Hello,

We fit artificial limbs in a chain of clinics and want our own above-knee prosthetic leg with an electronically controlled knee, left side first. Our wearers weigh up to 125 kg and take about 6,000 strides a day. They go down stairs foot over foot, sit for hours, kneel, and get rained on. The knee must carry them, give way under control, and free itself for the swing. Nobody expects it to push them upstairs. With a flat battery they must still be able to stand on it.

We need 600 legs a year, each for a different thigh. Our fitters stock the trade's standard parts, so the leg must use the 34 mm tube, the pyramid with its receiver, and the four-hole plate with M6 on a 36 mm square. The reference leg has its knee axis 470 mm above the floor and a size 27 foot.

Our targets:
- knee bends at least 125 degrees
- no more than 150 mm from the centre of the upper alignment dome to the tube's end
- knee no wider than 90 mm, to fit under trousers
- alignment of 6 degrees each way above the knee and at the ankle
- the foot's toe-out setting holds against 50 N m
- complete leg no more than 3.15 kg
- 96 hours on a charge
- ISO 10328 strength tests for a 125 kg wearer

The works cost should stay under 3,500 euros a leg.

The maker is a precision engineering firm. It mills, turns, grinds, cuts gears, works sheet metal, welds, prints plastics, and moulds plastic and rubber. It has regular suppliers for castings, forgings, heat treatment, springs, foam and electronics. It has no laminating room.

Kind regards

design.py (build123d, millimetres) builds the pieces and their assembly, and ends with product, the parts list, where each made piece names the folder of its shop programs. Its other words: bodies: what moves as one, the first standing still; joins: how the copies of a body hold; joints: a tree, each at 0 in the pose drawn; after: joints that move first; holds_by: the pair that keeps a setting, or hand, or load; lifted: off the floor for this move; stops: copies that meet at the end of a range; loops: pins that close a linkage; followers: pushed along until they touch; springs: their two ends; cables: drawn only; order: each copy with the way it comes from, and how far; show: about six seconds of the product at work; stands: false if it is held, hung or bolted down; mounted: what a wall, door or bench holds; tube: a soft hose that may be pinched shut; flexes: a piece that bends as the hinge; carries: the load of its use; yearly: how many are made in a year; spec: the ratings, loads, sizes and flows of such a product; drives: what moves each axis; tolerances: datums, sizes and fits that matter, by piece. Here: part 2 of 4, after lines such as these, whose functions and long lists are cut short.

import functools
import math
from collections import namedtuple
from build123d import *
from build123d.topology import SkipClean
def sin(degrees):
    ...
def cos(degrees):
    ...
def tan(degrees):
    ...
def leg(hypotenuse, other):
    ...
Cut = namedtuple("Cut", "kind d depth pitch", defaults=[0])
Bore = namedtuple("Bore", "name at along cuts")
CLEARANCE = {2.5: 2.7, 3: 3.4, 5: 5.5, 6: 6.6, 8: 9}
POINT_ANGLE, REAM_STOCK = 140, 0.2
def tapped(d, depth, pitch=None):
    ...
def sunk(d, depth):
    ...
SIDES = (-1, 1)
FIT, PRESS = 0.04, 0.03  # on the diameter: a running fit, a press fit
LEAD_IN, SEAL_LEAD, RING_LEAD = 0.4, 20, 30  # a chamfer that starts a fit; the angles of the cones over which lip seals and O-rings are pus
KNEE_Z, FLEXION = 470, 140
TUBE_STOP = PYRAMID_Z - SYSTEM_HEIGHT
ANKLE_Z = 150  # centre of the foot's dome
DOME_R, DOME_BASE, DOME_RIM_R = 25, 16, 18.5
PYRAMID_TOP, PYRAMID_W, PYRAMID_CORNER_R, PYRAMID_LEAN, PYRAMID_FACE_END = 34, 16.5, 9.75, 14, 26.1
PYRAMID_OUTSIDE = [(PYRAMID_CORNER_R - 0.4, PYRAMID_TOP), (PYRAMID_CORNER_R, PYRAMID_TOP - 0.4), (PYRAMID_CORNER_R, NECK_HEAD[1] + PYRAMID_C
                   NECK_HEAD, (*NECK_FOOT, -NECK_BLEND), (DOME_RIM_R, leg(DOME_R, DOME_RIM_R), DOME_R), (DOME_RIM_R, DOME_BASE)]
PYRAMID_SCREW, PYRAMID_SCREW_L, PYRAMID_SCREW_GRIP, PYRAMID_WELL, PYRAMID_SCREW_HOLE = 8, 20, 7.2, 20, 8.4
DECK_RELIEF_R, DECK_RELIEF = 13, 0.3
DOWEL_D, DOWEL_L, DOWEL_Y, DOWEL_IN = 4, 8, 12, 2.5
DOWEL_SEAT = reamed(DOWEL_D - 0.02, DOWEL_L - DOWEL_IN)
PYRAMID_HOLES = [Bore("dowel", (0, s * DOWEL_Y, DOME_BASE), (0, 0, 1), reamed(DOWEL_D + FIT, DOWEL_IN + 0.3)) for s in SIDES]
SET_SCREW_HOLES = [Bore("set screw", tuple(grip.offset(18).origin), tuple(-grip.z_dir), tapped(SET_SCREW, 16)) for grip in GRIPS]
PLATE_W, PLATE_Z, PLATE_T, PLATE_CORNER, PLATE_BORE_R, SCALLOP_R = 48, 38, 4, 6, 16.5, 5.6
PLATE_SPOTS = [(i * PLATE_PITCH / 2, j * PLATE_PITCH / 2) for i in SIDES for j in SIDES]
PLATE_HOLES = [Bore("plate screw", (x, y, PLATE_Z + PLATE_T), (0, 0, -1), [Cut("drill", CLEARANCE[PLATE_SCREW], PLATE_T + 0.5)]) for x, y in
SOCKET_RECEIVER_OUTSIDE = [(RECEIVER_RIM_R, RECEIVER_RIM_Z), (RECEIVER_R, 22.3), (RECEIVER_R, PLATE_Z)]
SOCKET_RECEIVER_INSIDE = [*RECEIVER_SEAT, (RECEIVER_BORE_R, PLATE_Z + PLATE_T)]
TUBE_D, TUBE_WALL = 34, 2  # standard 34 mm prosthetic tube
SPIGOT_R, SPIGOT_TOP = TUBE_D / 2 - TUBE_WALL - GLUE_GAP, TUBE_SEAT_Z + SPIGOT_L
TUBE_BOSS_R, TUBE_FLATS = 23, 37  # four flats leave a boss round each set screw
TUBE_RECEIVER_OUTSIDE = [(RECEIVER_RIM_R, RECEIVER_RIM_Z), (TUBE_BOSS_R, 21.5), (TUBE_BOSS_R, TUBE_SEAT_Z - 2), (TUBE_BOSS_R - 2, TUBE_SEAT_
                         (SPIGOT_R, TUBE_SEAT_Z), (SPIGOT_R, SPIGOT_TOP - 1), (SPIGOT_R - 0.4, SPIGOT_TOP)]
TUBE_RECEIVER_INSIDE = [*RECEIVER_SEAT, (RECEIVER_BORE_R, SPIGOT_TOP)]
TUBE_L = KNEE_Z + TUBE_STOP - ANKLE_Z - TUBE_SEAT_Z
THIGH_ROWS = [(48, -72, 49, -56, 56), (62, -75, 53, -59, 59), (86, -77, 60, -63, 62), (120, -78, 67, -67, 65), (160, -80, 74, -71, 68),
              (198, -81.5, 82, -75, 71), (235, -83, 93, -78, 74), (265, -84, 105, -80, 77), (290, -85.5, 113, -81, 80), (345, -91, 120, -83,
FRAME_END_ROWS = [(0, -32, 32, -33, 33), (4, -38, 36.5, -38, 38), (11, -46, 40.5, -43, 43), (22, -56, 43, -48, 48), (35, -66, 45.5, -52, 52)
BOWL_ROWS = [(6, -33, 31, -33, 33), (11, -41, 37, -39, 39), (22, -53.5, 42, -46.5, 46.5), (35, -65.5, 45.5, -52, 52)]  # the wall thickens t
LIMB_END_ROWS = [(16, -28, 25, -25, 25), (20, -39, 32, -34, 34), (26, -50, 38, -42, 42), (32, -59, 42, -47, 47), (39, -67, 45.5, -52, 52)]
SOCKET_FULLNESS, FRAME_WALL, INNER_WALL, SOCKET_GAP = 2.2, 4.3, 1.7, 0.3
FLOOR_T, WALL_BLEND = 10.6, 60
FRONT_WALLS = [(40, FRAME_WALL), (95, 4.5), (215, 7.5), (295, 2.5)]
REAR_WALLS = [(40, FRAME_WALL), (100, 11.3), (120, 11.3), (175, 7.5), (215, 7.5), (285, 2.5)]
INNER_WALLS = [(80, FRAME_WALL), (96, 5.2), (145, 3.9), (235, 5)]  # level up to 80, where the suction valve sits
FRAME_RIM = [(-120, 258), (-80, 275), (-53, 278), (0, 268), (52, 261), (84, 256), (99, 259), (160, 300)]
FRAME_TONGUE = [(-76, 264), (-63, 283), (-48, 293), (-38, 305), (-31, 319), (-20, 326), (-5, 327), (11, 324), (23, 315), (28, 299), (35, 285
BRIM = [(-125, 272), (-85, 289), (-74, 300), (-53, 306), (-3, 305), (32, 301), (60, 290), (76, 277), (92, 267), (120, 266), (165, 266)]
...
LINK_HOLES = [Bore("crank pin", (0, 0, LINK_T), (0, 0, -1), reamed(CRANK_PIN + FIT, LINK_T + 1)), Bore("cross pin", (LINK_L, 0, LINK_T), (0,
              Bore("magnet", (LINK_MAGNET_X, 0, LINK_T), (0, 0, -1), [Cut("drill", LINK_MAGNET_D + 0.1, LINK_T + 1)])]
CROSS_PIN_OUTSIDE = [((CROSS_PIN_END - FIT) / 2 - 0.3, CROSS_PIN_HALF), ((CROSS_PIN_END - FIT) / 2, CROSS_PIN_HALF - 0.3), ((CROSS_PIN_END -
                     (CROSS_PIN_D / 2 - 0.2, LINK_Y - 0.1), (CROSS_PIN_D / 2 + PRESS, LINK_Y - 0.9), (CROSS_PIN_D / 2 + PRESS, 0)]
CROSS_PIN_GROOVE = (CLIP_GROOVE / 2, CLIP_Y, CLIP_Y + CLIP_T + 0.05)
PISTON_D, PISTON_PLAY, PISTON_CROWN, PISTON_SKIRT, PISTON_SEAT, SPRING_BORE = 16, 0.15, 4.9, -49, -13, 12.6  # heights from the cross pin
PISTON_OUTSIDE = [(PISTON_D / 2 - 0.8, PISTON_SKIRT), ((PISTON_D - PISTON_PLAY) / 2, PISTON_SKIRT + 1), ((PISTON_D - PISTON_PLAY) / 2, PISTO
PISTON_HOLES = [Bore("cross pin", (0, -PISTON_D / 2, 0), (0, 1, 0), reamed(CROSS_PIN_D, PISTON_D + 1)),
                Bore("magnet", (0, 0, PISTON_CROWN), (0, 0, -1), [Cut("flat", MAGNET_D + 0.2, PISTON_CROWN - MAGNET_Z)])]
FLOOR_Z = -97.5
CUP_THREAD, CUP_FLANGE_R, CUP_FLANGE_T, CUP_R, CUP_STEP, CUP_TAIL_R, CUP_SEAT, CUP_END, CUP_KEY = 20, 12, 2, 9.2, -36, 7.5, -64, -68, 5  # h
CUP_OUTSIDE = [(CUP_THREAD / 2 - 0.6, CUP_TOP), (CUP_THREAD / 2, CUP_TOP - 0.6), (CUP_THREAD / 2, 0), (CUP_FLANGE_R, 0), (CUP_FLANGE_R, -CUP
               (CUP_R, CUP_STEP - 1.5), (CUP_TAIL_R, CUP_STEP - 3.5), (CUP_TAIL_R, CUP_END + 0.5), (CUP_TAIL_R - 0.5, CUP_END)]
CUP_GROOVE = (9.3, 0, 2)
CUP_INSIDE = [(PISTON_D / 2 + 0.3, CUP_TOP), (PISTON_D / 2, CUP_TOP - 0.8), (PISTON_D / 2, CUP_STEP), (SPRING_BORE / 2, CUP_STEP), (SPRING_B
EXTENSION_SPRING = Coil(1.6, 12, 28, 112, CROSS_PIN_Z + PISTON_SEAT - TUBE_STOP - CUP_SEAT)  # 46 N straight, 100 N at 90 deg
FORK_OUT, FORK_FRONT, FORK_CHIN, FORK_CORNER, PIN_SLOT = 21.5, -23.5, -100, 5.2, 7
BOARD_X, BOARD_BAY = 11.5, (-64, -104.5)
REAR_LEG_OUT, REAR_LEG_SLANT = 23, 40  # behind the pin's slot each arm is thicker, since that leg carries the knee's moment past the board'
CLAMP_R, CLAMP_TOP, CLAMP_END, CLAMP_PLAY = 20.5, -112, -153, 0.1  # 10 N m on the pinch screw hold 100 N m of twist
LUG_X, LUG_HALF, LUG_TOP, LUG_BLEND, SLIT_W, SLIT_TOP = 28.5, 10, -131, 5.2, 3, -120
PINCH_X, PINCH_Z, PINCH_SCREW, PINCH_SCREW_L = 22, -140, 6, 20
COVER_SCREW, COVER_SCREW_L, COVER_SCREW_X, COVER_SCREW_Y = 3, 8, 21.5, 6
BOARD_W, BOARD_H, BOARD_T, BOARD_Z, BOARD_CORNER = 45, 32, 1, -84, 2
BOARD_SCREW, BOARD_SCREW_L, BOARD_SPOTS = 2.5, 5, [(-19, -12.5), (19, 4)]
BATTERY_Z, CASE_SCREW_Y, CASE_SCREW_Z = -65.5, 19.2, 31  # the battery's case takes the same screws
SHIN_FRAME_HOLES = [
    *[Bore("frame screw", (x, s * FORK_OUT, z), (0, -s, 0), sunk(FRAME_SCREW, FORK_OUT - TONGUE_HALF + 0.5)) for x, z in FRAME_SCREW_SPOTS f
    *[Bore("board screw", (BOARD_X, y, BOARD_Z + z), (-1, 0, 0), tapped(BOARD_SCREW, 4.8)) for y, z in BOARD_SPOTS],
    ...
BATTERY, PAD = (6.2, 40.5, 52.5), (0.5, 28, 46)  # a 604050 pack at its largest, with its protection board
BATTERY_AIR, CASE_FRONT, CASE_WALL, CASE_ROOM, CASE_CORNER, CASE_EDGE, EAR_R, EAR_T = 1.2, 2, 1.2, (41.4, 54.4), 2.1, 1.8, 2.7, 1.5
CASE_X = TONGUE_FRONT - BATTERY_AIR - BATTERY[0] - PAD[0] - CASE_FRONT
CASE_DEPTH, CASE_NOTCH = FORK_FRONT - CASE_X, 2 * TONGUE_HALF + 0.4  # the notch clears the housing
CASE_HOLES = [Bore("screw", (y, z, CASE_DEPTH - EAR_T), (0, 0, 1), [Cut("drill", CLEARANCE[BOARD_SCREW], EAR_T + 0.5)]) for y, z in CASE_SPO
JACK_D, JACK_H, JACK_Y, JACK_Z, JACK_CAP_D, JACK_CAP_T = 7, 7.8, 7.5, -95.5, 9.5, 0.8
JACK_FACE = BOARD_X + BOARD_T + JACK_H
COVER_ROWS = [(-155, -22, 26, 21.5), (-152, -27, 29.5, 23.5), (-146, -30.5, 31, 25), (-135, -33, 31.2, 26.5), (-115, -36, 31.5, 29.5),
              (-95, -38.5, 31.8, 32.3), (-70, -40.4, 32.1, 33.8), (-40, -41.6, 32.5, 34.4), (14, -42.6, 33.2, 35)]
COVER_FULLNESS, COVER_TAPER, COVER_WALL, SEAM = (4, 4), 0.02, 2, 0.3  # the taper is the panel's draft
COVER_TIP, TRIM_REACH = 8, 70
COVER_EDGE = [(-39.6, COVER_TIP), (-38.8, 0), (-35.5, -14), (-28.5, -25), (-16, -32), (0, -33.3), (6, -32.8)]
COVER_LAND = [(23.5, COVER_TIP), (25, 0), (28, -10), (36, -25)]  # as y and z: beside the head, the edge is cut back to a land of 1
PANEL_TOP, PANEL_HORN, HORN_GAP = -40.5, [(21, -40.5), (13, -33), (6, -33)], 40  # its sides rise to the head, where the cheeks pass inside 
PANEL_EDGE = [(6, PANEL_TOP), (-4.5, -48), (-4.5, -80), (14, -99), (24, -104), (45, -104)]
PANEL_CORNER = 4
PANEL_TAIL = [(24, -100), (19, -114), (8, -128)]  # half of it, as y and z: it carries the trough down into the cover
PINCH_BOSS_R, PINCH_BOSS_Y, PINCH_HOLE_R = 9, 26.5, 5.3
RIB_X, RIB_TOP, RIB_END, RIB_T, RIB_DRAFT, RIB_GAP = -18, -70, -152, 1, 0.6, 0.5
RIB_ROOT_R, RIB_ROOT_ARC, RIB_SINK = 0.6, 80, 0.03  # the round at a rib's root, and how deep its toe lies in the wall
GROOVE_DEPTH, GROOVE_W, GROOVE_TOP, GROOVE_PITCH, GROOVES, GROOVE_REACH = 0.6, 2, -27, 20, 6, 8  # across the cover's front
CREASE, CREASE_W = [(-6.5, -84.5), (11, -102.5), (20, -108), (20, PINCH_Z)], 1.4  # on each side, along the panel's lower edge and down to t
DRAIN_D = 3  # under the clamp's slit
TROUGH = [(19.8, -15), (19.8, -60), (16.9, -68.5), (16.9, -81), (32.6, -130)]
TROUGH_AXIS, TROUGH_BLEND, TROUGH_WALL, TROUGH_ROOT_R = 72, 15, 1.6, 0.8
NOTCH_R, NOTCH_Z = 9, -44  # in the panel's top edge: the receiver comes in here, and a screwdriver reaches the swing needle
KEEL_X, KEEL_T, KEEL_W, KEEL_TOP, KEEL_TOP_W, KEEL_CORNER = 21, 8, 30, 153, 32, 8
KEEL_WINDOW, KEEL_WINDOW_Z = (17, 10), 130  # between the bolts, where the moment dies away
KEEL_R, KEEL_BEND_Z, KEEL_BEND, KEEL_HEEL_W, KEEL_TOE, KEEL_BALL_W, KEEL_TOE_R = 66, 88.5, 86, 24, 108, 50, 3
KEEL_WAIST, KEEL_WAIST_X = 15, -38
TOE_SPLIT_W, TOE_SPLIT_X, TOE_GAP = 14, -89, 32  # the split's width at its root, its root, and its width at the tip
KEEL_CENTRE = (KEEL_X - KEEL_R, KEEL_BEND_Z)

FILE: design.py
# x runs along the keel's underside from the end of its bend toward the heel
SOLE_PLANE = Plane((KEEL_CENTRE[0] + (KEEL_R + KEEL_T) * cos(KEEL_BEND), 0, KEEL_BEND_Z - (KEEL_R + KEEL_T) * sin(KEEL_BEND)),
                   x_dir=(sin(KEEL_BEND), 0, cos(KEEL_BEND)), z_dir=(-cos(KEEL_BEND), 0, sin(KEEL_BEND)))
HEEL_T, HEEL_ROWS, HEEL_END_R = 6, [(-80, 37), (-65, 37), (-50, 14), (2, 31), (112, 12)], 5  # x and width at its front, behind the bolts, at its waist, its fulcrum and its tail
# The sole bolts lie near the toe, where the keel's moment is small: at that push-off the edges of their holes bear 450 MPa
SOLE_BOLT, SOLE_BOLT_L, SOLE_BOLT_X, SOLE_BOLT_Y = 6, 25, -71, 8
HEEL_HOLES = [Bore("sole bolt", (SOLE_BOLT_X, s * SOLE_BOLT_Y, -HEEL_T), (0, 0, 1), sunk(SOLE_BOLT, HEEL_T + 1)) for s in SIDES]
# Inside the shell, in the sole's plane: pads under the keel's toes, ribs over them, and a lip that is stretched over the heel spring's tail
TOE_PAD, TOE_RIB, HEEL_LIP = ((-130, 9, -12), (-83, 26, 0)), ((-130, 16, 0), (-95, 20, 30)), ((104, 0, -HEEL_T), (125, 35, 3))  # two corners of each
SEAT_PLAY = 0.1
SOLE_DRAIN_D, SOLE_DRAINS = 4, [(-96, 0), (18, 0), (66, 0)]  # under the ball and to both sides of the heel's cushion
WEDGE_W, WEDGE_X, CUSHION_W, CUSHION_X, CUSHION_Z = 20, (-18, 8), 25, (24, 64), 4.5
FLEX_AT = (KEEL_CENTRE[0] + (KEEL_R + KEEL_T / 2) * cos(KEEL_BEND / 2), 0, KEEL_BEND_Z - (KEEL_R + KEEL_T / 2) * sin(KEEL_BEND / 2))
FLEX_RANGE = (-6, 6)  # the wearer's weight lifts the toe 16 mm, 6 deg, and the heel with its cushion 12 mm
ADAPTER_TOP = ANKLE_Z + DOME_BASE
ADAPTER_R, ADAPTER_HALF, ADAPTER_DECK, ADAPTER_FOOT, ADAPTER_THROAT, ADAPTER_TOE = 22.5, DOME_RIM_R, 151, 92, -11, 0
ADAPTER_WEB_X, ADAPTER_FLANGE, ADAPTER_POCKET_R, ADAPTER_BLEND = 10, 3, 6.2, 6.2
ADAPTER_WINDOWS = [(129, 15), (104, 14)]  # through the web, under the keel: height and diameter
ANKLE_SCREW_L = 30
# The keel pivots on the adapter's lower edge, 22 under the lower bolts. Of class 10.9 and drawn to 11 kN, each is pried by 5.7 kN at push-off and 8 kN in a hard step down, so the joint stays shut
KEEL_BOLT_Z = (142, 116)
KEEL_BOLT, KEEL_BOLT_L, KEEL_BOLT_SPOTS = 6, 20, [(s * 9, z) for s in SIDES for z in KEEL_BOLT_Z]
WASHER_M6 = (6.4, 12, 1.6)
KEEL_HOLES = [*[Bore("keel bolt", (KEEL_X + KEEL_T, y, z), (-1, 0, 0), [Cut("drill", CLEARANCE[KEEL_BOLT], KEEL_T + 1)]) for y, z in KEEL_BOLT_SPOTS],
              *[Bore("sole bolt", tuple(SOLE_PLANE.from_local_coords((SOLE_BOLT_X, s * SOLE_BOLT_Y, 0))), tuple(SOLE_PLANE.z_dir), [Cut("drill", CLEARANCE[SOLE_BOLT], KEEL_T + 1)]) for s in SIDES]]
ADAPTER_HOLES = [*[Bore("keel bolt", (KEEL_X, y, z), (-1, 0, 0), tapped(KEEL_BOLT, KEEL_X - ADAPTER_WEB_X + 2.5)) for y, z in KEEL_BOLT_SPOTS],
                 *[Bore("window", (KEEL_X, 0, z), (-1, 0, 0), [Cut("drill", d, KEEL_X - ADAPTER_WEB_X + 0.5)]) for z, d in ADAPTER_WINDOWS],
                 *[Bore("dowel", (0, s * DOWEL_Y, ADAPTER_TOP), (0, 0, -1), DOWEL_SEAT) for s in SIDES],
                 Bore("ankle screw", (0, 0, ADAPTER_TOP), (0, 0, -1), [Cut("drill", PYRAMID_SCREW_HOLE, ADAPTER_TOP - ADAPTER_DECK + 0.5)])]

LOW = (Align.CENTER, Align.CENTER, Align.MIN)
HIGH = (Align.CENTER, Align.CENTER, Align.MAX)


# ---------------------------------------------------------------- Sketches and bodies that several pieces use


def side(y=0):
    """The plane at that y with the product's x and z as its own; it extrudes toward -y."""
    return Plane.XZ.offset(-y)


def outline(points, radii=None):
    """A face through the points. A third number bends the way to its point into an arc, positive clockwise; radii rounds corners by their index."""
    with BuildSketch() as sketch:
        with BuildLine():
            for a, b in zip([points[-1], *points], points):
                RadiusArc(a[:2], b[:2], b[2]) if len(b) > 2 else Line(a[:2], b)
        make_face()
        for index, radius in (radii or {}).items():
            fillet(sketch.vertices().sort_by_distance((*points[index][:2], 0))[0], radius)
    return sketch.sketch


def backward(points):
    """The same line of points and arcs, run from its other end."""
    ends = [*points[1:], ()]
    return [(*p[:2], -q[2]) if len(q) > 2 else p[:2] for p, q in zip(points, ends)][::-1]


def turned(outside, inside=None):
    """The half section between two lines of (radius, height) that run the same way; without an inside it reaches the axis."""
    inside = inside or [(0, p[1]) for p in (outside[0], outside[-1]) if p[0]]
    return Plane.XZ * outline([*outside, *backward(inside)])


def groove(radius, start, end):
    return Plane.XZ * outline([(radius, start), (radius + 2.5, start), (radius + 2.5, end), (radius, end)])


def drill(bores):
    """Sinks the bores into the piece that is being built."""
    for bore in bores:
        for cut in bore.cuts:
            r = cut.d / 2
            point = {"drill": POINT_ANGLE / 2, "lead": RING_LEAD}.get(cut.kind)
            shape = [(r, 0), (0, cut.depth)] if cut.kind == "sink" else [(r, 0), (r, cut.depth), *([(0, cut.depth + r / tan(point))] if point else [])]
            mouth = Plane(bore.at, z_dir=bore.along)
            revolve(mouth.location * turned(shape), Axis(bore.at, bore.along), mode=Mode.SUBTRACT)


def above(curve, top=420):
    """The face between a smooth trim line and a level."""
    with BuildSketch() as sketch:
        with BuildLine():
            Spline(*curve)
            Polyline(curve[-1], (curve[-1][0], top), (curve[0][0], top), curve[0])
        make_face()
    return sketch.sketch


def blend(rows, count):
    """Rows at even steps, on curves that pass through the given ones and never overshoot them."""
    steps = [max(abs(v - u) for u, v in zip(a, b)) for a, b in zip(rows, rows[1:])]
    rates = [[(v - u) / h for u, v in zip(a, b)] for a, b, h in zip(rows, rows[1:], steps)]
    slopes = [rates[0], *([2 * p * q / (p + q) if p * q > 0 else 0 for p, q in zip(a, b)] for a, b in zip(rates, rates[1:])), rates[-1]]
    out = []
    for i in range(count):
        s, k = i * sum(steps) / (count - 1), 0
        while k < len(steps) - 1 and s > steps[k]:
            s, k = s - steps[k], k + 1
        t, h = s / steps[k], steps[k]
        out.append([(1 + 2 * t) * (1 - t) ** 2 * a + t * (1 - t) ** 2 * h * p + t * t * (3 - 2 * t) * b + t * t * (t - 1) * h * q
                    for a, b, p, q in zip(rows[k], rows[k + 1], slopes[k], slopes[k + 1])])
    return out


def oval(xa, za, xb, zb, y0, y1, full_a, full_b, taper=0, count=48):
    """Points round a section from a to b, y0 to y1 wide. A fullness of 2 is an ellipse, 4 nearly square; a taper widens it toward a."""
    centre, along = Vector((xa + xb) / 2, (y0 + y1) / 2, (za + zb) / 2), Vector((xa - xb) / 2, 0, (za - zb) / 2)
    points = []
    for k in range(count):
        u, v = cos(110 + 360 * k / count), sin(110 + 360 * k / count)
        n = full_a if u > 0 else full_b
        size = (abs(u) ** n + abs(v) ** n) ** (1 / n)
        points.append(centre + (along * u + Vector(0, (y1 - y0) / 2 * v * (1 + taper * u / size), 0)) / size)
    return points


def eased(rows, at):
    """The value between rows of (place, value), without kinks; level beyond both ends."""
    for (a, u), (b, v) in zip(rows, rows[1:]):
        if at < b:
            return u + (v - u) * (1 - cos(180 * max(at - a, 0) / (b - a))) / 2
    return rows[-1][1]


def skin(rows, wall=0.0, floors=(0, 0), count=48, tolerance=0.03, more=lambda point: 0, swell=lambda point: point):
    """A smooth solid lofted through the rows, or the one that lies wall inside it, and more at each point; floors moves its two flat ends inward, swell each point."""
    rings = [[swell(point) for point in oval(*row, count=count)] for row in blend(rows, count)]
    middles = [sum(ring, Vector()) / len(ring) for ring in rings]
    grid = []
    for i, ring in enumerate(rings):
        before, after = rings[max(i - 1, 0)], rings[min(i + 1, count - 1)]
        normals = [(ring[(k + 1) % len(ring)] - ring[k - 1]).cross(after[k] - before[k]).normalized() for k in range(len(ring))]
        points = [p + n * math.copysign(wall + more(p), n.dot(middles[i] - p)) for p, n in zip(ring, normals)]
        if i in (0, count - 1):
            way = (ring[0] - middles[i]).cross(ring[10] - middles[i]).normalized()
            way *= math.copysign(1, way.dot(middles[1 if i == 0 else -2] - middles[i]))
            points = [p + way * (floors[i > 0] - way.dot(p - middles[i])) for p in points]
        grid.append(points + points[:1])
    mantle = Face.make_surface_from_array_of_points(grid, tol=tolerance, min_deg=3, max_deg=3)
    ends = [Face(Wire([edge])) for edge in mantle.edges() if edge.is_closed]
    return Solid(Shell([mantle, *ends])).fix()


@functools.cache
def brim_line():
    curve = Edge.make_spline([Vector(point) for point in BRIM])
    return [tuple(curve @ (k / 200))[:2] for k in range(201)]


def flared(point):
    """The flare follows the brim; beyond it the model eases upright again."""
    line = brim_line()
    (x0, z0), (x1, z1) = next(pair for pair in zip(line, line[1:]) if pair[1][0] > point.X)
    rise = point.Z + point.Y * tan(BRIM_SLOPE) - z0 - (z1 - z0) * (point.X - x0) / (x1 - x0)
    share = 1 + math.tanh(2 * rise / FLARE_H)
    return point + Vector(point.X, point.Y).normalized() * share * eased(FLARES, math.degrees(math.atan2(point.Y, point.X)))


def frame_wall(point):
    outer = eased([(-WALL_BLEND, eased(FRONT_WALLS, point.Z)), (REAR_WINDOW[1][0], eased(REAR_WALLS, point.Z))], point.X)
    return eased([(-WALL_BLEND, outer), (WALL_BLEND, eased(INNER_WALLS, point.Z))], point.Y)


def socket_skin(end_rows, more=lambda point: 0, wall=0, floor=0):
    return skin([(x0, z, x1, z, y0, y1, SOCKET_FULLNESS, SOCKET_FULLNESS) for z, x0, x1, y0, y1 in end_rows + THIGH_ROWS], wall, (floor, 0), 72, 0.08, more, flared)


@functools.cache
def shin_skin(wall=0.0):
    return skin([(x0, z, x1, z, -y, y, *COVER_FULLNESS, COVER_TAPER) for z, x0, x1, y in COVER_ROWS], wall, (wall, -wall))


# ---------------------------------------------------------------- Socket


def frame_rim():
    """All that lies over the frame's rim and its tongue; on the inner side the brim's slope takes the tongue off."""
    with BuildSketch() as scrap:
        add(above(FRAME_RIM))
        add(above(FRAME_TONGUE, 240), mode=Mode.SUBTRACT)
        fillet(scrap.vertices().filter_by_position(Axis.X, FRAME_TONGUE[0][0], FRAME_TONGUE[-1][0]), WINDOW_R)
    return scrap.sketch


def over_brim(slope, drop=0):
    """All that lies over the brim's line, carried across at that slope."""
    with BuildPart() as scrap:
        way = Vector(0, cos(slope), -sin(slope))
        extrude(Pos(way * -120 - (0, 0, drop)) * (side() * above(BRIM)), 260, dir=way)
    return scrap.part


def over_frame():
    with BuildPart() as scrap:
        extrude(side(120) * frame_rim(), 240, dir=(0, -1, 0))
        add(over_brim(RIM_SLOPE, BRIM_LAP))
    return scrap.part


def frame_window(points):
    low, high = points[0][1] - 3, points[-1][1] + 1
    with BuildPart() as window:
        extrude(side() * outline(points, {1: WINDOW_R, 2: WINDOW_BOW, 3: WINDOW_R}), 100, both=True)
        extrude(Plane.YZ * outline([(-110, low), (WINDOW_END, low), (WINDOW_END, high), (-110, high)], {1: WINDOW_END_R, 2: WINDOW_END_R}), 120, both=True, mode=Mode.INTERSECT)
    return window.part


def anchor_seat():
    with BuildSketch(Plane.XY.offset(FLOOR_T)) as sketch:
        add(anchor_outline())
        offset(amount=SOCKET_GAP)
    return sketch.sketch


def make_socket_frame():
    with BuildPart() as frame:
        add(socket_skin(FRAME_END_ROWS))
        add(socket_skin(BOWL_ROWS, frame_wall, floor=FLOOR_T - BOWL_ROWS[0][0]), mode=Mode.SUBTRACT)
        add(over_frame(), mode=Mode.SUBTRACT)
        for points in (FRONT_WINDOW, REAR_WINDOW):
            add(frame_window(points), mode=Mode.SUBTRACT)
        extrude(anchor_seat(), ANCHOR_T, mode=Mode.SUBTRACT)
        drill([*FLOOR_HOLES, VALVE_BORE])
    return frame.part


def limb_body(wall):
    """The limb's model with the boss for the well, grown by that wall."""
    floor, radius, lean = WELL_FLOOR - wall, WELL_R + wall, (WELL_DEPTH + 1) * tan(WELL_DRAFT)
    with BuildPart() as limb:
        add(socket_skin(LIMB_END_ROWS, frame_wall, SOCKET_GAP + INNER_WALL - wall, LIMB_FLOOR + INNER_WALL - wall))
        revolve(turned([(radius, floor), (radius + lean, floor + WELL_DEPTH + 1)]))
        fillet(limb.edges().filter_by(GeomType.CIRCLE).sort_by(Axis.Z)[1], WELL_BLEND + INNER_WALL - wall)
        fillet(limb.edges().filter_by(GeomType.CIRCLE).sort_by(Axis.Z)[0], WELL_BLEND + wall)
    return limb.part


def make_inner_socket():
    # Its brim and the frame's edges are buffed round
    with BuildPart() as socket:
        add(limb_body(INNER_WALL))
        add(limb_body(0), mode=Mode.SUBTRACT)
        add(over_brim(BRIM_SLOPE), mode=Mode.SUBTRACT)
        drill([VALVE_BORE, LIMB_FLOOR_HOLE])
    return socket.part


def make_floor_screw():
    with BuildPart() as screw:
        revolve(turned(FLOOR_SCREW_OUTSIDE))
        revolve(groove(*CAP_SCREW_GROOVE), mode=Mode.SUBTRACT)
        add(make_ring(2 * FLOOR_RING_R - FLOOR_GROOVE_W, 2 * FLOOR_RING_R + FLOOR_GROOVE_W, FLOOR_GROOVE), mode=Mode.SUBTRACT)
        drill(FLOOR_SCREW_HOLES)
    return screw.part


def make_end_pad():
    return make_disc(2 * END_PAD_R, END_PAD_T)


def anchor_bosses():
    with BuildSketch() as sketch:
        with Locations(*PLATE_SPOTS):
            Circle(ANCHOR_BOSS / 2)
    return sketch.sketch


def anchor_outline():
    with BuildSketch() as sketch:
        Circle(ANCHOR_D / 2)
        Rectangle(ANCHOR_W, ANCHOR_W, mode=Mode.INTERSECT)
    return sketch.sketch


def make_anchor():
    with BuildPart() as anchor:
        extrude(anchor_outline(), ANCHOR_T)
        extrude(anchor_bosses(), -BOSS_L)
        drill(ANCHOR_HOLES)
    return anchor.part


def scallops():
    """Room for the heads of the plate's screws."""
    with BuildSketch() as sketch:
        with Locations(*PLATE_SPOTS):
            Circle(SCALLOP_R)
    return sketch.sketch


def make_socket_receiver():
    with BuildPart() as receiver:
        revolve(turned(SOCKET_RECEIVER_OUTSIDE))
        extrude(scallops(), PLATE_Z, mode=Mode.SUBTRACT)
        with BuildSketch(Plane.XY.offset(PLATE_Z)):
            RectangleRounded(PLATE_W, PLATE_W, PLATE_CORNER)
            Circle(PLATE_BORE_R, mode=Mode.SUBTRACT)
        extrude(amount=PLATE_T)
        revolve(turned(SOCKET_RECEIVER_INSIDE), mode=Mode.SUBTRACT)
        drill(PLATE_HOLES + SET_SCREW_HOLES)
    return receiver.part


def make_pyramid():
    with BuildPart() as pyramid:
        revolve(turned(PYRAMID_OUTSIDE, [(PYRAMID_SCREW / 2, PYRAMID_TOP), (PYRAMID_SCREW / 2, DOME_BASE)]))
        root = PYRAMID_W / 2 - (PYRAMID_TOP - PYRAMID_FACE_END) * tan(PYRAMID_LEAN)
        face = outline([(PYRAMID_W / 2, PYRAMID_TOP), (root, PYRAMID_FACE_END), (PYRAMID_W, PYRAMID_FACE_END), (PYRAMID_W, PYRAMID_TOP)])
        for angle in (0, 90, 180, 270):
            extrude(Rot(0, 0, angle) * (side() * face), PYRAMID_W, both=True, mode=Mode.SUBTRACT)
        drill(PYRAMID_HOLES)
    return pyramid.part


# ---------------------------------------------------------------- Knee head


def head_outline():
    with BuildSketch() as sketch:
        with Locations((0, CHEEK_RISE)):
            Circle(CHEEK_R)
        add(outline([(HEAD_FRONT, STOP_GAP), (HEAD_BROW, HEAD_TOP), (NAPE_X, HEAD_TOP), (NAPE_X + 12, HEAD_TOP - 10), (0, 0), (-CHEEK_R * cos(20), CHEEK_RISE - CHEEK_R * sin(20))],
                    {1: HEAD_BROW_R}))
    return sketch.sketch


def head_crown():
    """The half section of the head's side, as (radius, y)."""
    return [(RING_R, RING_OUT), (RING_R, CHEEK_OUT + RING_COVE), (RING_R + RING_COVE, CHEEK_OUT, -RING_COVE), CROWN_START, (*CROWN_END, CROWN_R)]


def cheek_slot():
    return outline([(CHEEK_SLOT / 2, -45), (CHEEK_SLOT / 2, 0), (-CHEEK_SLOT / 2, 0, -CHEEK_SLOT / 2), (-CHEEK_SLOT / 2, -45)])


def retainer_outline(play=0):
    r, z = RETAINER_R + play, RETAINER_W / 2 + play
    x = leg(r, z)
    return outline([(x, -z, r), (-x, -z), (-x, z, r), (x, z)], dict.fromkeys(range(4), RETAINER_CORNER + play))


def head_gap():
    """The room between the cheeks: all but the bridge."""
    nape = Vector(NAPE_X, HEAD_TOP)
    along = Vector(NAPE_NORMAL[1], -NAPE_NORMAL[0])
    corners = [nape - along * 20, nape + along * 40]
    with BuildSketch() as sketch:
        add(outline([(-50, STOP_GAP), (-50, -50), (50, -50), (50, corners[0].Y), *[(p.X, p.Y) for p in corners], (-20, STOP_GAP)]))
        Circle(BRIDGE_R)
    return sketch.sketch


def nape_relief():
    reach, _, corner = NAPE_RELIEF
    inward = -Vector(NAPE_NORMAL[0], 0, NAPE_NORMAL[1])
    with BuildSketch(Plane(inward * FLEXION_STOP_X, x_dir=(0, 1, 0), z_dir=inward)) as sketch:
        RectangleRounded(2 * CHEEK_IN - 0.2, 2 * reach, corner)
    return sketch.sketch


def make_knee_head():
    with BuildPart() as head:
        extrude(side() * head_outline(), RING_OUT, both=True)
        crown = head_crown()
        revolve(outline([(0, RING_OUT), *crown, *backward([(r, -y, *[-bend for bend in arc]) for r, y, *arc in crown]), (0, -RING_OUT)]), Axis.Y, mode=Mode.INTERSECT)
        extrude(side() * head_gap(), CHEEK_IN, both=True, mode=Mode.SUBTRACT)
        extrude(nape_relief(), NAPE_RELIEF[1], mode=Mode.SUBTRACT)
        with Locations((HEAD_FRONT, 0, BUMPER_T)):
            Box(12, BUMPER_L + 2 * BUMPER_ROOM, BUMPER_T, align=HIGH, mode=Mode.SUBTRACT)
        extrude(side() * cheek_slot(), RING_OUT, both=True, mode=Mode.SUBTRACT)
        for s in SIDES:
            extrude(side(s * CHEEK_OUT) * retainer_outline(RETAINER_PLAY / 2), RETAINER_T, dir=(0, s, 0), mode=Mode.SUBTRACT)
        drill(HEAD_HOLES + HEAD_PIN_HOLES)
    return head.part


def make_retainer():
    with BuildPart() as retainer:
        extrude(retainer_outline(), RETAINER_T, dir=(0, 0, 1))
        chamfer(retainer.faces().sort_by(Axis.Z)[0].edges(), LEAD_IN)
        Cylinder(RETAINER_HUB_R, RETAINER_L, align=LOW)
        with BuildSketch():
            RectangleRounded(SQUARE_W, SQUARE_W, RETAINER_SQUARE_R)
        extrude(amount=RETAINER_L, mode=Mode.SUBTRACT)
        drill(RETAINER_HOLES + RETAINER_PIN_HOLES)
    return retainer.part


def make_crank_pin():
    with BuildPart() as pin:
        revolve(turned(CRANK_PIN_OUTSIDE))
    return pin.part


def side_cap_top():
    """The half section of the cap's outer face, from its rim to its hole."""
    return [(SIDE_CAP_R, 0), (SIDE_CAP_R - 0.02, SIDE_CAP_T - SIDE_CAP_EDGE - 0.4), (SIDE_CAP_R - SIDE_CAP_EDGE - 0.1, SIDE_CAP_T - 0.4, -SIDE_CAP_EDGE - 0.1), (CAP_SCREW_R + 0.3, SIDE_CAP_T),
            (CAP_SCREW_R + 0.2, SIDE_CAP_FLOOR), (RETAINER_HUB_R + 0.25, SIDE_CAP_FLOOR), (RETAINER_HUB_R + 0.2, 0)]

def side_cap_skirt():
    """It shuts the cheek's slot and keeps the cap from turning."""
    def band(lean):
        outer, inner, x = SIDE_CAP_R - 0.2 - lean, SIDE_CAP_R - 0.2 - SKIRT_T + lean, CHEEK_SLOT / 2 - 0.15 - lean
        return outline([(-x, -leg(inner, x)), (x, -leg(inner, x), -inner), (x, -leg(outer, x)), (-x, -leg(outer, x), outer)])
    with BuildPart() as skirt:
        loft([band(0), Pos(0, 0, -SKIRT_L) * band(SKIRT_L * tan(1.2))], ruled=True)
    return skirt.part


def make_side_cap():
    with BuildPart() as cap:
        revolve(Plane.XZ * outline(side_cap_top()))
        add(side_cap_skirt())
    return cap.part


def make_cap_screw():
    with BuildPart() as screw:
        revolve(turned(CAP_SCREW_OUTSIDE))
        revolve(groove(*CAP_SCREW_GROOVE), mode=Mode.SUBTRACT)
        drill(CAP_SCREW_HOLES)
    return screw.part


# ---------------------------------------------------------------- Damper


def housing_outline():
    rear = (TONGUE_REAR, -leg(HOUSING_R, TONGUE_REAR))
    return outline([(-leg(HOUSING_R, 10), 10), (0, HOUSING_R, HOUSING_R), (*rear, HOUSING_R), (TONGUE_REAR, TONGUE_END), (TONGUE_FRONT, TONGUE_END),
                    (TONGUE_FRONT, -37), (RELIEF_FACE, -32), (RELIEF_FACE, -17.5), (LEDGE_X, -6), (LEDGE_X, 0), (-HOUSING_R, 0), (-HOUSING_R, 5)],
                   {2: HOUSING_CORNER, 3: 2, 4: 0.5, 5: HOUSING_CORNER, 6: 1, 7: HOUSING_CORNER, 8: 3})


def chamber_outline():
    """A sector from its floor in front, over the top, to a wall that stands clear of the vane at full flexion."""
    def on_wall(r):
        run = leg(r, END_WALL)
        return (run * sin(FLEXION) + END_WALL * cos(FLEXION), run * cos(FLEXION) - END_WALL * sin(FLEXION))
    return outline([(-leg(CHAMBER_R, CHAMBER_FLOOR), CHAMBER_FLOOR), (0, CHAMBER_R, CHAMBER_R), (*on_wall(CHAMBER_R), CHAMBER_R), on_wall(HUB_R), (-leg(HUB_R, CHAMBER_FLOOR), CHAMBER_FLOOR, HUB_R)],
                   {0: CHAMBER_CORNER, 2: CHAMBER_CORNER})


def make_housing():
    with BuildPart() as housing:
        extrude(side() * housing_outline(), TONGUE_HALF, both=True)
        for s in SIDES:
            with BuildSketch(Plane.YZ):
                with Locations((s * TONGUE_HALF, TONGUE_END)):
                    RegularPolygon(TONGUE_LEAD, 4)
            extrude(amount=HOUSING_R, both=True, mode=Mode.SUBTRACT)
        with BuildSketch(side()):
            Circle(HOUSING_R)
        extrude(amount=HOUSING_HALF, both=True)
        for s in SIDES:
            revolve(Rot(-90 * s, 0, 0) * turned(HOUSING_RECESS), Axis.Y, mode=Mode.SUBTRACT)
        with BuildSketch(side()):
            add(chamber_outline())
            Rectangle(BLADE_W, HUB_SLOT_END, rotation=-HUB_BLADE_ANGLE, align=(Align.CENTER, Align.MIN))
        extrude(amount=CHAMBER_HALF, both=True, mode=Mode.SUBTRACT)
        with Locations((FLEXION_STOP_X, 0, BUMPER_Z)):
            Box(2 * BUMPER_T, 2 * TONGUE_HALF, BUMPER_W + BUMPER_ROOM, mode=Mode.SUBTRACT)
        drill(CAN_HOLES + HOUSING_HOLES)
    return housing.part


def make_chamber_cap():
    with BuildPart() as cap:
        revolve(turned(CAP_OUTSIDE, CAP_INSIDE))
        revolve(groove(*CAP_GROOVE), mode=Mode.SUBTRACT)
        revolve(turned(SEAL_GROOVE), mode=Mode.SUBTRACT)
        drill(CAP_HOLES)
    return cap.part


def vane_outline():
    hub, tip, half = ROTOR_R, CHAMBER_R - TIP_GAP, VANE_T / 2
    return outline([(-half, leg(tip, half)), (half, leg(tip, half), tip), (half, leg(hub, half)), (0, -hub, hub), (-half, leg(hub, half), hub)], {2: VANE_ROOT_R, 4: VANE_ROOT_R})


def shaft_square(stock=0):
    with BuildSketch() as sketch:
        Rectangle(SQUARE_W + SQUARE_PRESS + 2 * stock, SQUARE_W + SQUARE_PRESS + 2 * stock)
        Circle(SQUARE_R, mode=Mode.INTERSECT)
    return sketch.sketch


def flank_slots():
    """From the vane's tip; their floors are round."""
    with BuildSketch() as sketch:
        with Locations(*[(0, s * CHAMBER_HALF) for s in SIDES]):
            SlotOverall(2 * VANE_SLOT, VANE_SLOT_W, rotation=90)
    return sketch.sketch


def make_vane_shaft():
    with BuildPart() as shaft:
        extrude(side() * vane_outline(), CHAMBER_HALF - VANE_GAP, both=True)
        with Locations((0, 0, CHAMBER_R - VANE_SLOT)):
            Box(VANE_SLOT_W, 2 * CHAMBER_HALF, VANE_SLOT, align=LOW, mode=Mode.SUBTRACT)
        extrude(Pos(0, 0, HUB_SEAT_R) * flank_slots(), CHAMBER_R, mode=Mode.SUBTRACT)
        journal = turned([(JOURNAL_D / 2, 0), (JOURNAL_D / 2, SHAFT_SHOULDER - JOURNAL_LEAD), (SQUARE_R, SHAFT_SHOULDER)])
        for s in SIDES:
            revolve(Rot(-90 * s, 0, 0) * journal, Axis.Y)
        extrude(side() * shaft_square(), SHAFT_END, both=True)
        chamfer([edge for face in shaft.faces().sort_by(Axis.Y) if abs(face.center().Y) > SHAFT_END - 0.01 for edge in face.edges()], LEAD_IN)
        drill(CHOKE_HOLES + PORT_HOLES)
    return shaft.part


def vane_seal_outline():
    """As (y, z)."""
    out, inside, under = BLADE[1] / 2, BLADE[1] / 2 - VANE_SEAL_H, VANE_SEAL_TOP - VANE_SEAL_H
    half = [(out, VANE_SEAL_TOP), (out, HUB_SEAT_R), (inside, HUB_SEAT_R), (inside, under)]
    return outline([*half, *[(-y, z) for y, z in half[::-1]]], dict.fromkeys((3, 4), VANE_SEAL_CORNER))


def make_vane_seal():
    with BuildPart() as seal:
        extrude(vane_seal_outline(), VANE_SEAL_T / 2, both=True)
    return seal.part


def make_hub_seal():
    return make_ring(*HUB_SEAL)


def make_seal_blade():
    with BuildPart() as blade:
        Box(*BLADE, align=HIGH)
    return blade.part


def make_thrust_washer():
    return make_ring(*THRUST_WASHER)


def make_compensator():
    with BuildPart() as rod:
        Cylinder(COMPENSATOR_D / 2, COMPENSATOR_L)
    return rod.part


def make_compensator_can():
    with BuildPart() as can:
        revolve(turned(CAN_OUTSIDE, CAN_INSIDE))
    return can.part


def make_bumper():
    with BuildPart() as bumper:
        Box(BUMPER_W, BUMPER_L, BUMPER_T, align=LOW)
    return bumper.part


def make_needle(outside=NEEDLE_OUTSIDE):
    with BuildPart() as needle:
        revolve(turned(outside))
        revolve(groove(*NEEDLE_GROOVE), mode=Mode.SUBTRACT)
        Box(NEEDLE_THREAD + 1, NEEDLE_SLOT_W, NEEDLE_SLOT_DEPTH, align=HIGH, mode=Mode.SUBTRACT)
    return needle.part


def make_stance_needle():
    return make_needle(STANCE_OUTSIDE)


def make_needle_stop():
    with BuildPart() as stop:
        revolve(turned(STOP_OUTSIDE))
        with BuildSketch():
            RegularPolygon(STOP_KEY / 2 + 0.02, 6, major_radius=False)
        extrude(amount=STOP_L, mode=Mode.SUBTRACT)
    return stop.part


def make_valve_sleeve():
    with BuildPart() as sleeve:
        revolve(turned(SLEEVE_OUTSIDE, [(SPOOL_D / 2, 0), (SPOOL_D / 2, SLEEVE_L)]))
        revolve(groove(*SLEEVE_GROOVE), mode=Mode.SUBTRACT)
        drill(SLEEVE_HOLES)
    return sleeve.part


def make_spool():
    with BuildPart() as spool:
        revolve(turned(SPOOL_OUTSIDE))
        revolve(groove(*SPOOL_GROOVE), mode=Mode.SUBTRACT)
        drill(SPOOL_HOLES)
    return spool.part


def make_coil(coil):
    return make_ring(coil.outer - 2 * coil.wire, coil.outer, coil.fitted)


def make_relief_spring():
    return make_coil(RELIEF_SPRING)


def make_spool_spring():
    return make_coil(SPOOL_SPRING)


# ---------------------------------------------------------------- Extension assist


def make_extension_spring():
    return make_coil(EXTENSION_SPRING)


def link_outline():
    with BuildSketch() as sketch:
        Rectangle(LINK_L, LINK_W, align=(Align.MIN, Align.CENTER))
        with Locations((0, 0), (LINK_MAGNET_X, 0), (LINK_L, 0)):
            Circle(LINK_EYE_R)
        fillet([v for v in sketch.vertices() if abs(abs(v.Y) - LINK_W / 2) < 0.01], LINK_EYE_R)
    return sketch.sketch


def make_link():
    with BuildPart() as link:
        extrude(link_outline(), LINK_T)
        drill(LINK_HOLES)
    return link.part


def make_cross_pin():
    with BuildPart() as pin:
        revolve(turned(CROSS_PIN_OUTSIDE))
        revolve(groove(*CROSS_PIN_GROOVE), mode=Mode.SUBTRACT)
        mirror(about=Plane.XY)
    return pin.part


def make_piston():
    with BuildPart() as piston:
        revolve(turned(PISTON_OUTSIDE, [(SPRING_BORE / 2, PISTON_SKIRT), (SPRING_BORE / 2, PISTON_SEAT), (0, PISTON_SEAT), (0, PISTON_CROWN)]))
        drill(PISTON_HOLES)
    return piston.part


def make_spring_cup():
    with BuildPart() as cup:
        revolve(turned(CUP_OUTSIDE, CUP_INSIDE))
        revolve(groove(*CUP_GROOVE), mode=Mode.SUBTRACT)
        with BuildSketch(Plane.XY.offset(CUP_END)):
            RegularPolygon(CUP_KEY / 2 + 0.02, 6, major_radius=False)
        extrude(amount=CUP_SEAT - CUP_END, mode=Mode.SUBTRACT)
    return cup.part


# ---------------------------------------------------------------- Shin


def shin_frame_outline():
    """From the side: a cradle for the housing, a bay for the board, and the lug of the clamp."""
    bay_top, bay_end = BOARD_BAY
    return outline([(FORK_FRONT, -leg(HOUSING_R, FORK_FRONT)), (TONGUE_REAR, -leg(HOUSING_R, TONGUE_REAR), -HOUSING_R), (TONGUE_REAR, bay_top + 6), (BOARD_X, bay_top), (BOARD_X, bay_end),
                    (CLAMP_R, bay_end), (CLAMP_R, LUG_TOP + 5), (LUG_X, LUG_TOP - 3), (LUG_X, PINCH_Z - 5), (LUG_X - 3.5, CLAMP_END), (-CLAMP_R, CLAMP_END), (-CLAMP_R, CLAMP_TOP), (FORK_FRONT, FORK_CHIN)],
                   {0: 1, 1: 1, 2: 3, 3: 4.2, 4: 4.2, 5: 1, 6: 4.2, 7: 3, 8: 3, 11: 4.2})


def fork_gap():
    """From the front, as (y, z)."""
    return outline([(-TONGUE_HALF - FIT / 2, 0), (-TONGUE_HALF - FIT / 2, FLOOR_Z), (TONGUE_HALF + FIT / 2, FLOOR_Z), (TONGUE_HALF + FIT / 2, 0)], {1: FORK_CORNER, 2: FORK_CORNER})


def pin_slot():
    with BuildSketch() as sketch:
        SlotCenterToCenter(PISTON_STROKE, PIN_SLOT, rotation=90)
    return Pos(0, CROSS_PIN_Z - PISTON_STROKE / 2) * sketch.sketch


def rear_leg_outline():
    """From the side: the part of each arm that stands proud. It runs out aslant under the frame screws."""
    top = BOARD_BAY[0]
    return outline([(0, CLAMP_TOP), (LUG_X, CLAMP_TOP), (LUG_X, top + LUG_X * tan(REAR_LEG_SLANT)), (0, top)])


def clamp_outline():
    x = leg(CLAMP_R, LUG_HALF)
    return outline([(LUG_X, LUG_HALF), (LUG_X, -LUG_HALF), (x, -LUG_HALF), (-CLAMP_R, 0, CLAMP_R), (x, LUG_HALF, CLAMP_R)], {0: 1, 1: 1, 2: LUG_BLEND, 4: LUG_BLEND})


def make_shin_frame():
    with BuildPart() as frame:
        extrude(side() * shin_frame_outline(), FORK_OUT, both=True)
        with BuildSketch(side()):
            add(shin_frame_outline())
            add(rear_leg_outline(), mode=Mode.INTERSECT)
        extrude(amount=REAR_LEG_OUT, both=True)
        extrude(Plane.YZ * fork_gap(), 40, both=True, mode=Mode.SUBTRACT)
        extrude(side() * pin_slot(), REAR_LEG_OUT, both=True, mode=Mode.SUBTRACT)
        with BuildSketch(Plane.XY.offset(CLAMP_END)):
            Rectangle(70, 70)
            add(clamp_outline(), mode=Mode.SUBTRACT)
        extrude(amount=CLAMP_TOP - CLAMP_END, mode=Mode.SUBTRACT)
        bore = (TUBE_D + CLAMP_PLAY) / 2
        revolve(turned([(bore + 0.6, CLAMP_END), (bore, CLAMP_END + 0.6), (bore, TUBE_STOP)]), mode=Mode.SUBTRACT)
        with BuildSketch(Plane.YZ):
            with Locations((0, SLIT_TOP - 20)):
                SlotOverall(40, SLIT_W, rotation=90)
        extrude(amount=LUG_X, mode=Mode.SUBTRACT)
        drill(SHIN_FRAME_HOLES)
    return frame.part


def cover_trim():
    """All that is open above the cover's edge and behind it."""
    with BuildSketch() as sketch:
        with BuildLine():
            Spline(*COVER_EDGE)
            FilletPolyline(COVER_EDGE[-1], *PANEL_EDGE, radius=PANEL_CORNER)
            Polyline(PANEL_EDGE[-1], (TRIM_REACH, PANEL_EDGE[-1][1]), (TRIM_REACH, TRIM_REACH), (-TRIM_REACH, TRIM_REACH), (-TRIM_REACH, COVER_TIP), COVER_EDGE[0])
        make_face()
    return sketch.sketch


def cover_scrap():
    """All that is trimmed off the cover: its open top and back, the feather edges beside the head, and the room of the panel's tail."""
    with BuildPart() as scrap:
        extrude(side() * cover_trim(), TRIM_REACH, both=True)
        with BuildSketch(Plane.YZ):
            with BuildLine():
                Spline(*COVER_LAND)
                Polyline(COVER_LAND[-1], (TRIM_REACH, COVER_LAND[-1][1]), (TRIM_REACH, COVER_TIP), COVER_LAND[0])
            make_face()
            mirror(about=Plane.YZ)
        extrude(amount=-TRIM_REACH)
        add(panel_tail())
    return scrap.part


def panel_tail(seam=0):
    """The room that the panel's tail takes in the cover's back."""
    with BuildPart() as tail:
        with BuildSketch(Plane.YZ.offset(TONGUE_REAR)):
            add(outline([*[(-y, z) for y, z in PANEL_TAIL], *PANEL_TAIL[::-1]], dict.fromkeys(range(1, 5), PANEL_CORNER)))
            if seam:
                offset(amount=-seam, kind=Kind.INTERSECTION)
        extrude(amount=TRIM_REACH - TONGUE_REAR, dir=(1, 0, 0))
    return tail.part


def groove_ends():
    heights = [GROOVE_TOP - k * GROOVE_PITCH for k in range(GROOVES)]
    return [(eased([row[:2] for row in COVER_ROWS], z) + GROOVE_REACH, 0, z) for z in heights]


def cover_grooves():
    with BuildPart() as grooves:
        with Locations(*groove_ends()):
            Box(15, 80, GROOVE_W, align=(Align.MAX, Align.CENTER, Align.CENTER))
        with BuildSketch(side(40)):
            with BuildLine():
                FilletPolyline(*CREASE, radius=PANEL_CORNER)
                offset(amount=CREASE_W / 2)
            make_face()
        extrude(amount=80, dir=(0, -1, 0))
        add(shin_skin(GROOVE_DEPTH), mode=Mode.SUBTRACT)
    return grooves.part


@functools.cache
def cover_outside():
    """The cover before it is hollowed and trimmed."""
    with BuildPart() as body:
        add(shin_skin())
        add(cover_grooves(), mode=Mode.SUBTRACT)
        with Locations(Plane((PINCH_X, -PINCH_BOSS_Y, PINCH_Z), z_dir=(0, 1, 0))):
            Cone(PINCH_BOSS_R - 0.5, PINCH_BOSS_R, PINCH_BOSS_Y - LUG_HALF, align=LOW)
    return body.part


def rib_section(z):
    """A rib on the inner side at that height; both flanks sweep into the wall."""
    half = RIB_T / 2 + (RIB_TOP - z) * tan(RIB_DRAFT)
    flanks = []
    for s in SIDES:
        flank, toe = RIB_X + s * half, RIB_X + s * (half + RIB_ROOT_R * (1 - cos(RIB_ROOT_ARC)))
        wall = shin_skin(COVER_WALL).find_intersection_points(Axis((toe, 0, z), (0, 1, 0)))
        y = max(point.Y for point, _ in wall) + RIB_SINK
        flanks.append([(flank, LUG_HALF), (flank, y - RIB_ROOT_R * sin(RIB_ROOT_ARC)), (toe, y, s * RIB_ROOT_R), (toe, y + COVER_WALL / 2)])
    return Pos(0, 0, z) * outline([*flanks[0], *backward(flanks[1])])


def cover_ribs():
    """Two ribs that bear on the fork, and run out in the wall below it."""
    with BuildPart() as ribs:
        loft([rib_section(RIB_TOP + (RIB_END - RIB_TOP) * k / 10) for k in range(11)])
        crest = Plane((0, FORK_OUT + RIB_GAP, RIB_TOP), x_dir=(1, 0, 0), z_dir=(0, cos(RIB_DRAFT), -sin(RIB_DRAFT)))
        split(bisect_by=crest)
        mirror(about=Plane.XZ)
    return ribs.part


def cover_room():
    return shin_skin(COVER_WALL) - cover_ribs()


def cover_holes():
    floor = COVER_ROWS[0][0]
    with BuildPart() as holes:
        with Locations((0, 0, floor - 1)):
            Cylinder(TUBE_D / 2 + 0.4, COVER_WALL + 2, align=LOW)
        with Locations(*[(COVER_SCREW_X, s * COVER_SCREW_Y, floor - 1) for s in SIDES]):
            Cylinder(CLEARANCE[COVER_SCREW] / 2, COVER_WALL + 2, align=LOW)
        with Locations((COVER_SCREW_X, 0, floor - 1)):
            Cylinder(DRAIN_D / 2, COVER_WALL + 2, align=LOW)
    return holes.part


def pinch_hole():
    with BuildPart() as hole:
        with Locations(Plane((PINCH_X, -PINCH_BOSS_Y - 1, PINCH_Z), z_dir=(0, 1, 0))):
            Cone(PINCH_HOLE_R + 0.4, PINCH_HOLE_R, PINCH_BOSS_Y - LUG_HALF, align=LOW)
    return hole.part


def make_shin_cover():
    with BuildPart() as cover:
        add(cover_outside())
        add(cover_room(), mode=Mode.SUBTRACT)
        add(cover_scrap(), mode=Mode.SUBTRACT)
        add(cover_holes(), mode=Mode.SUBTRACT)
        add(pinch_hole(), mode=Mode.SUBTRACT)
    return cover.part


def trough(grow=0):
    floor = [(x - grow, z) for x, z in TROUGH]
    with BuildPart() as scoop:
        revolve(side() * outline([*floor, (TROUGH_AXIS, floor[-1][1]), (TROUGH_AXIS, floor[0][1])], dict.fromkeys((1, 2, 3), TROUGH_BLEND)), Axis((TROUGH_AXIS, 0, 0), (0, 0, 1)))
    return scoop.part


def panel_outline():
    corners = [*PANEL_EDGE, (PANEL_EDGE[-1][0], PANEL_TOP), *PANEL_HORN]
    with BuildSketch() as sketch:
        add(outline(corners, dict.fromkeys(range(5), PANEL_CORNER)))
        offset(amount=-SEAM, kind=Kind.INTERSECTION)
    return sketch.sketch


def panel_share():
    """The panel's share of the shin's skin."""
    with BuildPart() as share:
        extrude(side() * panel_outline(), 50, both=True)
        add(panel_tail(SEAM))
        with Locations((0, 0, PANEL_TOP - SEAM)):
            Box(100, HORN_GAP, 20, align=LOW, mode=Mode.SUBTRACT)
    return share.part


def jack_plane(x):
    return Plane((x, JACK_Y, JACK_Z), z_dir=(1, 0, 0))


def panel_screw_planes(x):
    return [Plane((x, s * PANEL_SCREW_Y, PANEL_SCREW_Z), z_dir=(1, 0, 0)) for s in SIDES]


def panel_outside():
    with BuildPart() as body:
        add(shin_skin())
        add(trough(), mode=Mode.SUBTRACT)
        with Locations(*panel_screw_planes(PANEL_SEAT_X)):
            Cylinder(3.1, 5, align=LOW, mode=Mode.SUBTRACT)
        with Locations(jack_plane(JACK_FACE)):
            Cone(JACK_CAP_D / 2 + 0.2, JACK_CAP_D / 2 + 0.4, 8, align=LOW, mode=Mode.SUBTRACT)
    return body.part


def panel_room():
    with BuildPart() as room:
        add(shin_skin(COVER_WALL))
        add(trough(TROUGH_WALL), mode=Mode.SUBTRACT)
        corner = room.edges(Select.NEW).filter_by(GeomType.BSPLINE).filter_by_position(Axis.Z, TROUGH[-1][1], TROUGH[0][1] - 1)
        fillet(corner, TROUGH_ROOT_R)
        with Locations(*panel_screw_planes(TONGUE_REAR)):
            Cone(3.3, 3.5, 5, align=LOW, mode=Mode.SUBTRACT)
        with Locations(jack_plane(JACK_FACE - 2.5)):
            Cone(JACK_CAP_D / 2 + 1.8, JACK_CAP_D / 2 + 2, 8, align=LOW, mode=Mode.SUBTRACT)
    return room.part


def panel_holes():
    with BuildPart() as holes:
        with Locations(*panel_screw_planes(TONGUE_REAR - 1)):
            Cone(CLEARANCE[PANEL_SCREW] / 2 + 0.1, CLEARANCE[PANEL_SCREW] / 2, 6, align=LOW)
        with Locations(jack_plane(JACK_FACE - 3)):
            Cylinder(JACK_D / 2 + 0.3, 4, align=LOW)
        with Locations(Plane((TONGUE_REAR - 1, 0, NOTCH_Z), z_dir=(1, 0, 0))):
            Cylinder(NOTCH_R, 6, align=LOW)
        with Locations((TONGUE_REAR - 1, 0, NOTCH_Z)):
            Box(6, 2 * NOTCH_R, PANEL_TOP - NOTCH_Z, align=(Align.MIN, Align.CENTER, Align.MIN))
    return holes.part


def make_rear_panel():
    with BuildPart() as panel:
        add(panel_outside())
        add(panel_room(), mode=Mode.SUBTRACT)
        add(panel_share(), mode=Mode.INTERSECT)
        add(panel_holes(), mode=Mode.SUBTRACT)
    return panel.part


def make_board():
    """Its x is the product's y, and its y the product's z."""
    with BuildPart() as board:
        with BuildSketch():
            RectangleRounded(BOARD_W, BOARD_H, BOARD_CORNER)
            with Locations(*BOARD_SPOTS):
                Circle(CLEARANCE[BOARD_SCREW] / 2, mode=Mode.SUBTRACT)
        extrude(amount=BOARD_T)
    return board.part


def make_battery_pad():
    with BuildPart() as pad:
        with BuildSketch():
            RectangleRounded(PAD[1], PAD[2], 2)
        extrude(amount=PAD[0])
    return pad.part


def case_outlines():
    """Flange, outside and room."""
    sizes = [(2 * (CASE_SCREW_Y + EAR_R), 2 * (CASE_SCREW_Z + EAR_R), EAR_R), (*[size + 2 * CASE_WALL for size in CASE_ROOM], CASE_CORNER + CASE_WALL), (*CASE_ROOM, CASE_CORNER)]
    outlines = []
    for width, height, corner in sizes:
        with BuildSketch() as sketch:
            RectangleRounded(width, height, corner)
        outlines.append(sketch.sketch)
    return outlines


def make_battery_case():
    """Its x is the product's y, and its y the product's z."""
    flange, outside, room = case_outlines()
    with BuildPart() as case:
        extrude(outside, CASE_DEPTH)
        chamfer(case.faces().sort_by(Axis.Z)[0].edges(), CASE_EDGE)
        extrude(Pos(0, 0, CASE_DEPTH) * flange, -EAR_T)
        extrude(Pos(0, 0, CASE_FRONT) * room, CASE_DEPTH, mode=Mode.SUBTRACT)
        with Locations((0, 0, TONGUE_FRONT - BATTERY_AIR - CASE_X)):
            Box(CASE_NOTCH, 80, 5, align=LOW, mode=Mode.SUBTRACT)
        drill(CASE_HOLES)
    return case.part


# ---------------------------------------------------------------- Tube and foot


def make_tube():
    return make_ring(TUBE_D - 2 * TUBE_WALL, TUBE_D, TUBE_L)


def receiver_flats():
    with BuildSketch() as sketch:
        Rectangle(TUBE_FLATS, TUBE_FLATS, rotation=45)
    return sketch.sketch

def make_tube_receiver():
    with BuildPart() as receiver:
        revolve(turned(TUBE_RECEIVER_OUTSIDE, TUBE_RECEIVER_INSIDE))
        extrude(receiver_flats(), SPIGOT_TOP, mode=Mode.INTERSECT)
        drill(SET_SCREW_HOLES)
    return receiver.part


def adapter_plan():
    x = -leg(ADAPTER_R, ADAPTER_HALF)
    return outline([(KEEL_X, ADAPTER_HALF), (KEEL_X, -ADAPTER_HALF), (x, -ADAPTER_HALF), (x, ADAPTER_HALF, ADAPTER_R)], {2: 10, 3: 10})


def adapter_profile():
    return outline([(-ADAPTER_R - 1, ADAPTER_TOP), (KEEL_X, ADAPTER_TOP), (KEEL_X, ADAPTER_FOOT), (ADAPTER_TOE, ADAPTER_FOOT), (ADAPTER_THROAT, ADAPTER_DECK - 4), (-ADAPTER_R - 1, ADAPTER_DECK)],
                   {1: 2, 2: 2, 3: 3, 4: ADAPTER_BLEND, 5: 4})


def adapter_pocket():
    """From below; the pyramid's screw is driven through it."""
    front, half = -ADAPTER_R - 10, ADAPTER_HALF - ADAPTER_FLANGE
    return outline([(front, -half), (ADAPTER_WEB_X, -half), (ADAPTER_WEB_X, half), (front, half)], dict.fromkeys(range(4), ADAPTER_POCKET_R))


def make_foot_adapter():
    with BuildPart() as adapter:
        extrude(side() * adapter_profile(), ADAPTER_HALF, both=True)
        extrude(Plane.XY.offset(ADAPTER_FOOT) * adapter_plan(), ADAPTER_TOP - ADAPTER_FOOT, dir=(0, 0, 1), mode=Mode.INTERSECT)
        extrude(Plane.XY.offset(ADAPTER_FOOT) * adapter_pocket(), ADAPTER_DECK - ADAPTER_FOOT, dir=(0, 0, 1), mode=Mode.SUBTRACT)
        with Locations((0, 0, ADAPTER_TOP)):
            Cylinder(DECK_RELIEF_R, DECK_RELIEF, align=HIGH, mode=Mode.SUBTRACT)
        drill(ADAPTER_HOLES)
    return adapter.part


def keel_upright():
    """As (y, height over the start of the bend)."""
    half = [(KEEL_W / 2, 0), (KEEL_TOP_W / 2, KEEL_BOLT_Z[1] - KEEL_BEND_Z - KEEL_CORNER), (KEEL_TOP_W / 2, KEEL_TOP - KEEL_BEND_Z)]
    with BuildSketch() as sketch:
        add(outline([*half, *[(-y, z) for y, z in half[::-1]]], {1: 60, 2: KEEL_CORNER, 3: KEEL_CORNER, 4: 60}))
        with Locations((0, KEEL_WINDOW_Z - KEEL_BEND_Z)):
            SlotOverall(*KEEL_WINDOW, rotation=90, mode=Mode.SUBTRACT)
    return sketch.sketch


def keel_width(angle):
    """So far into the bend: it shrinks with the lever of the load."""
    return KEEL_HEEL_W + (KEEL_W - KEEL_HEEL_W) * (cos(angle) - cos(KEEL_BEND)) / (1 - cos(KEEL_BEND))


def keel_section(angle):
    outward = Vector(cos(angle), 0, -sin(angle))
    return Plane(Vector(KEEL_CENTRE[0], 0, KEEL_BEND_Z) + outward * (KEEL_R + KEEL_T / 2), x_dir=outward, z_dir=(sin(angle), 0, cos(angle)))


def keel_toe():
    """In the sole's plane."""
    gap = TOE_SPLIT_W / 2
    half = [(0, KEEL_HEEL_W / 2), (KEEL_WAIST_X, KEEL_WAIST / 2), (-KEEL_TOE, KEEL_BALL_W / 2), (-KEEL_TOE, TOE_GAP / 2), (TOE_SPLIT_X, gap)]
    return outline([*half, (TOE_SPLIT_X, -gap, gap), *[(x, -y) for x, y in half[-2::-1]]], {**dict.fromkeys((1, 8), 60), **dict.fromkeys((2, 3, 6, 7), KEEL_TOE_R)})
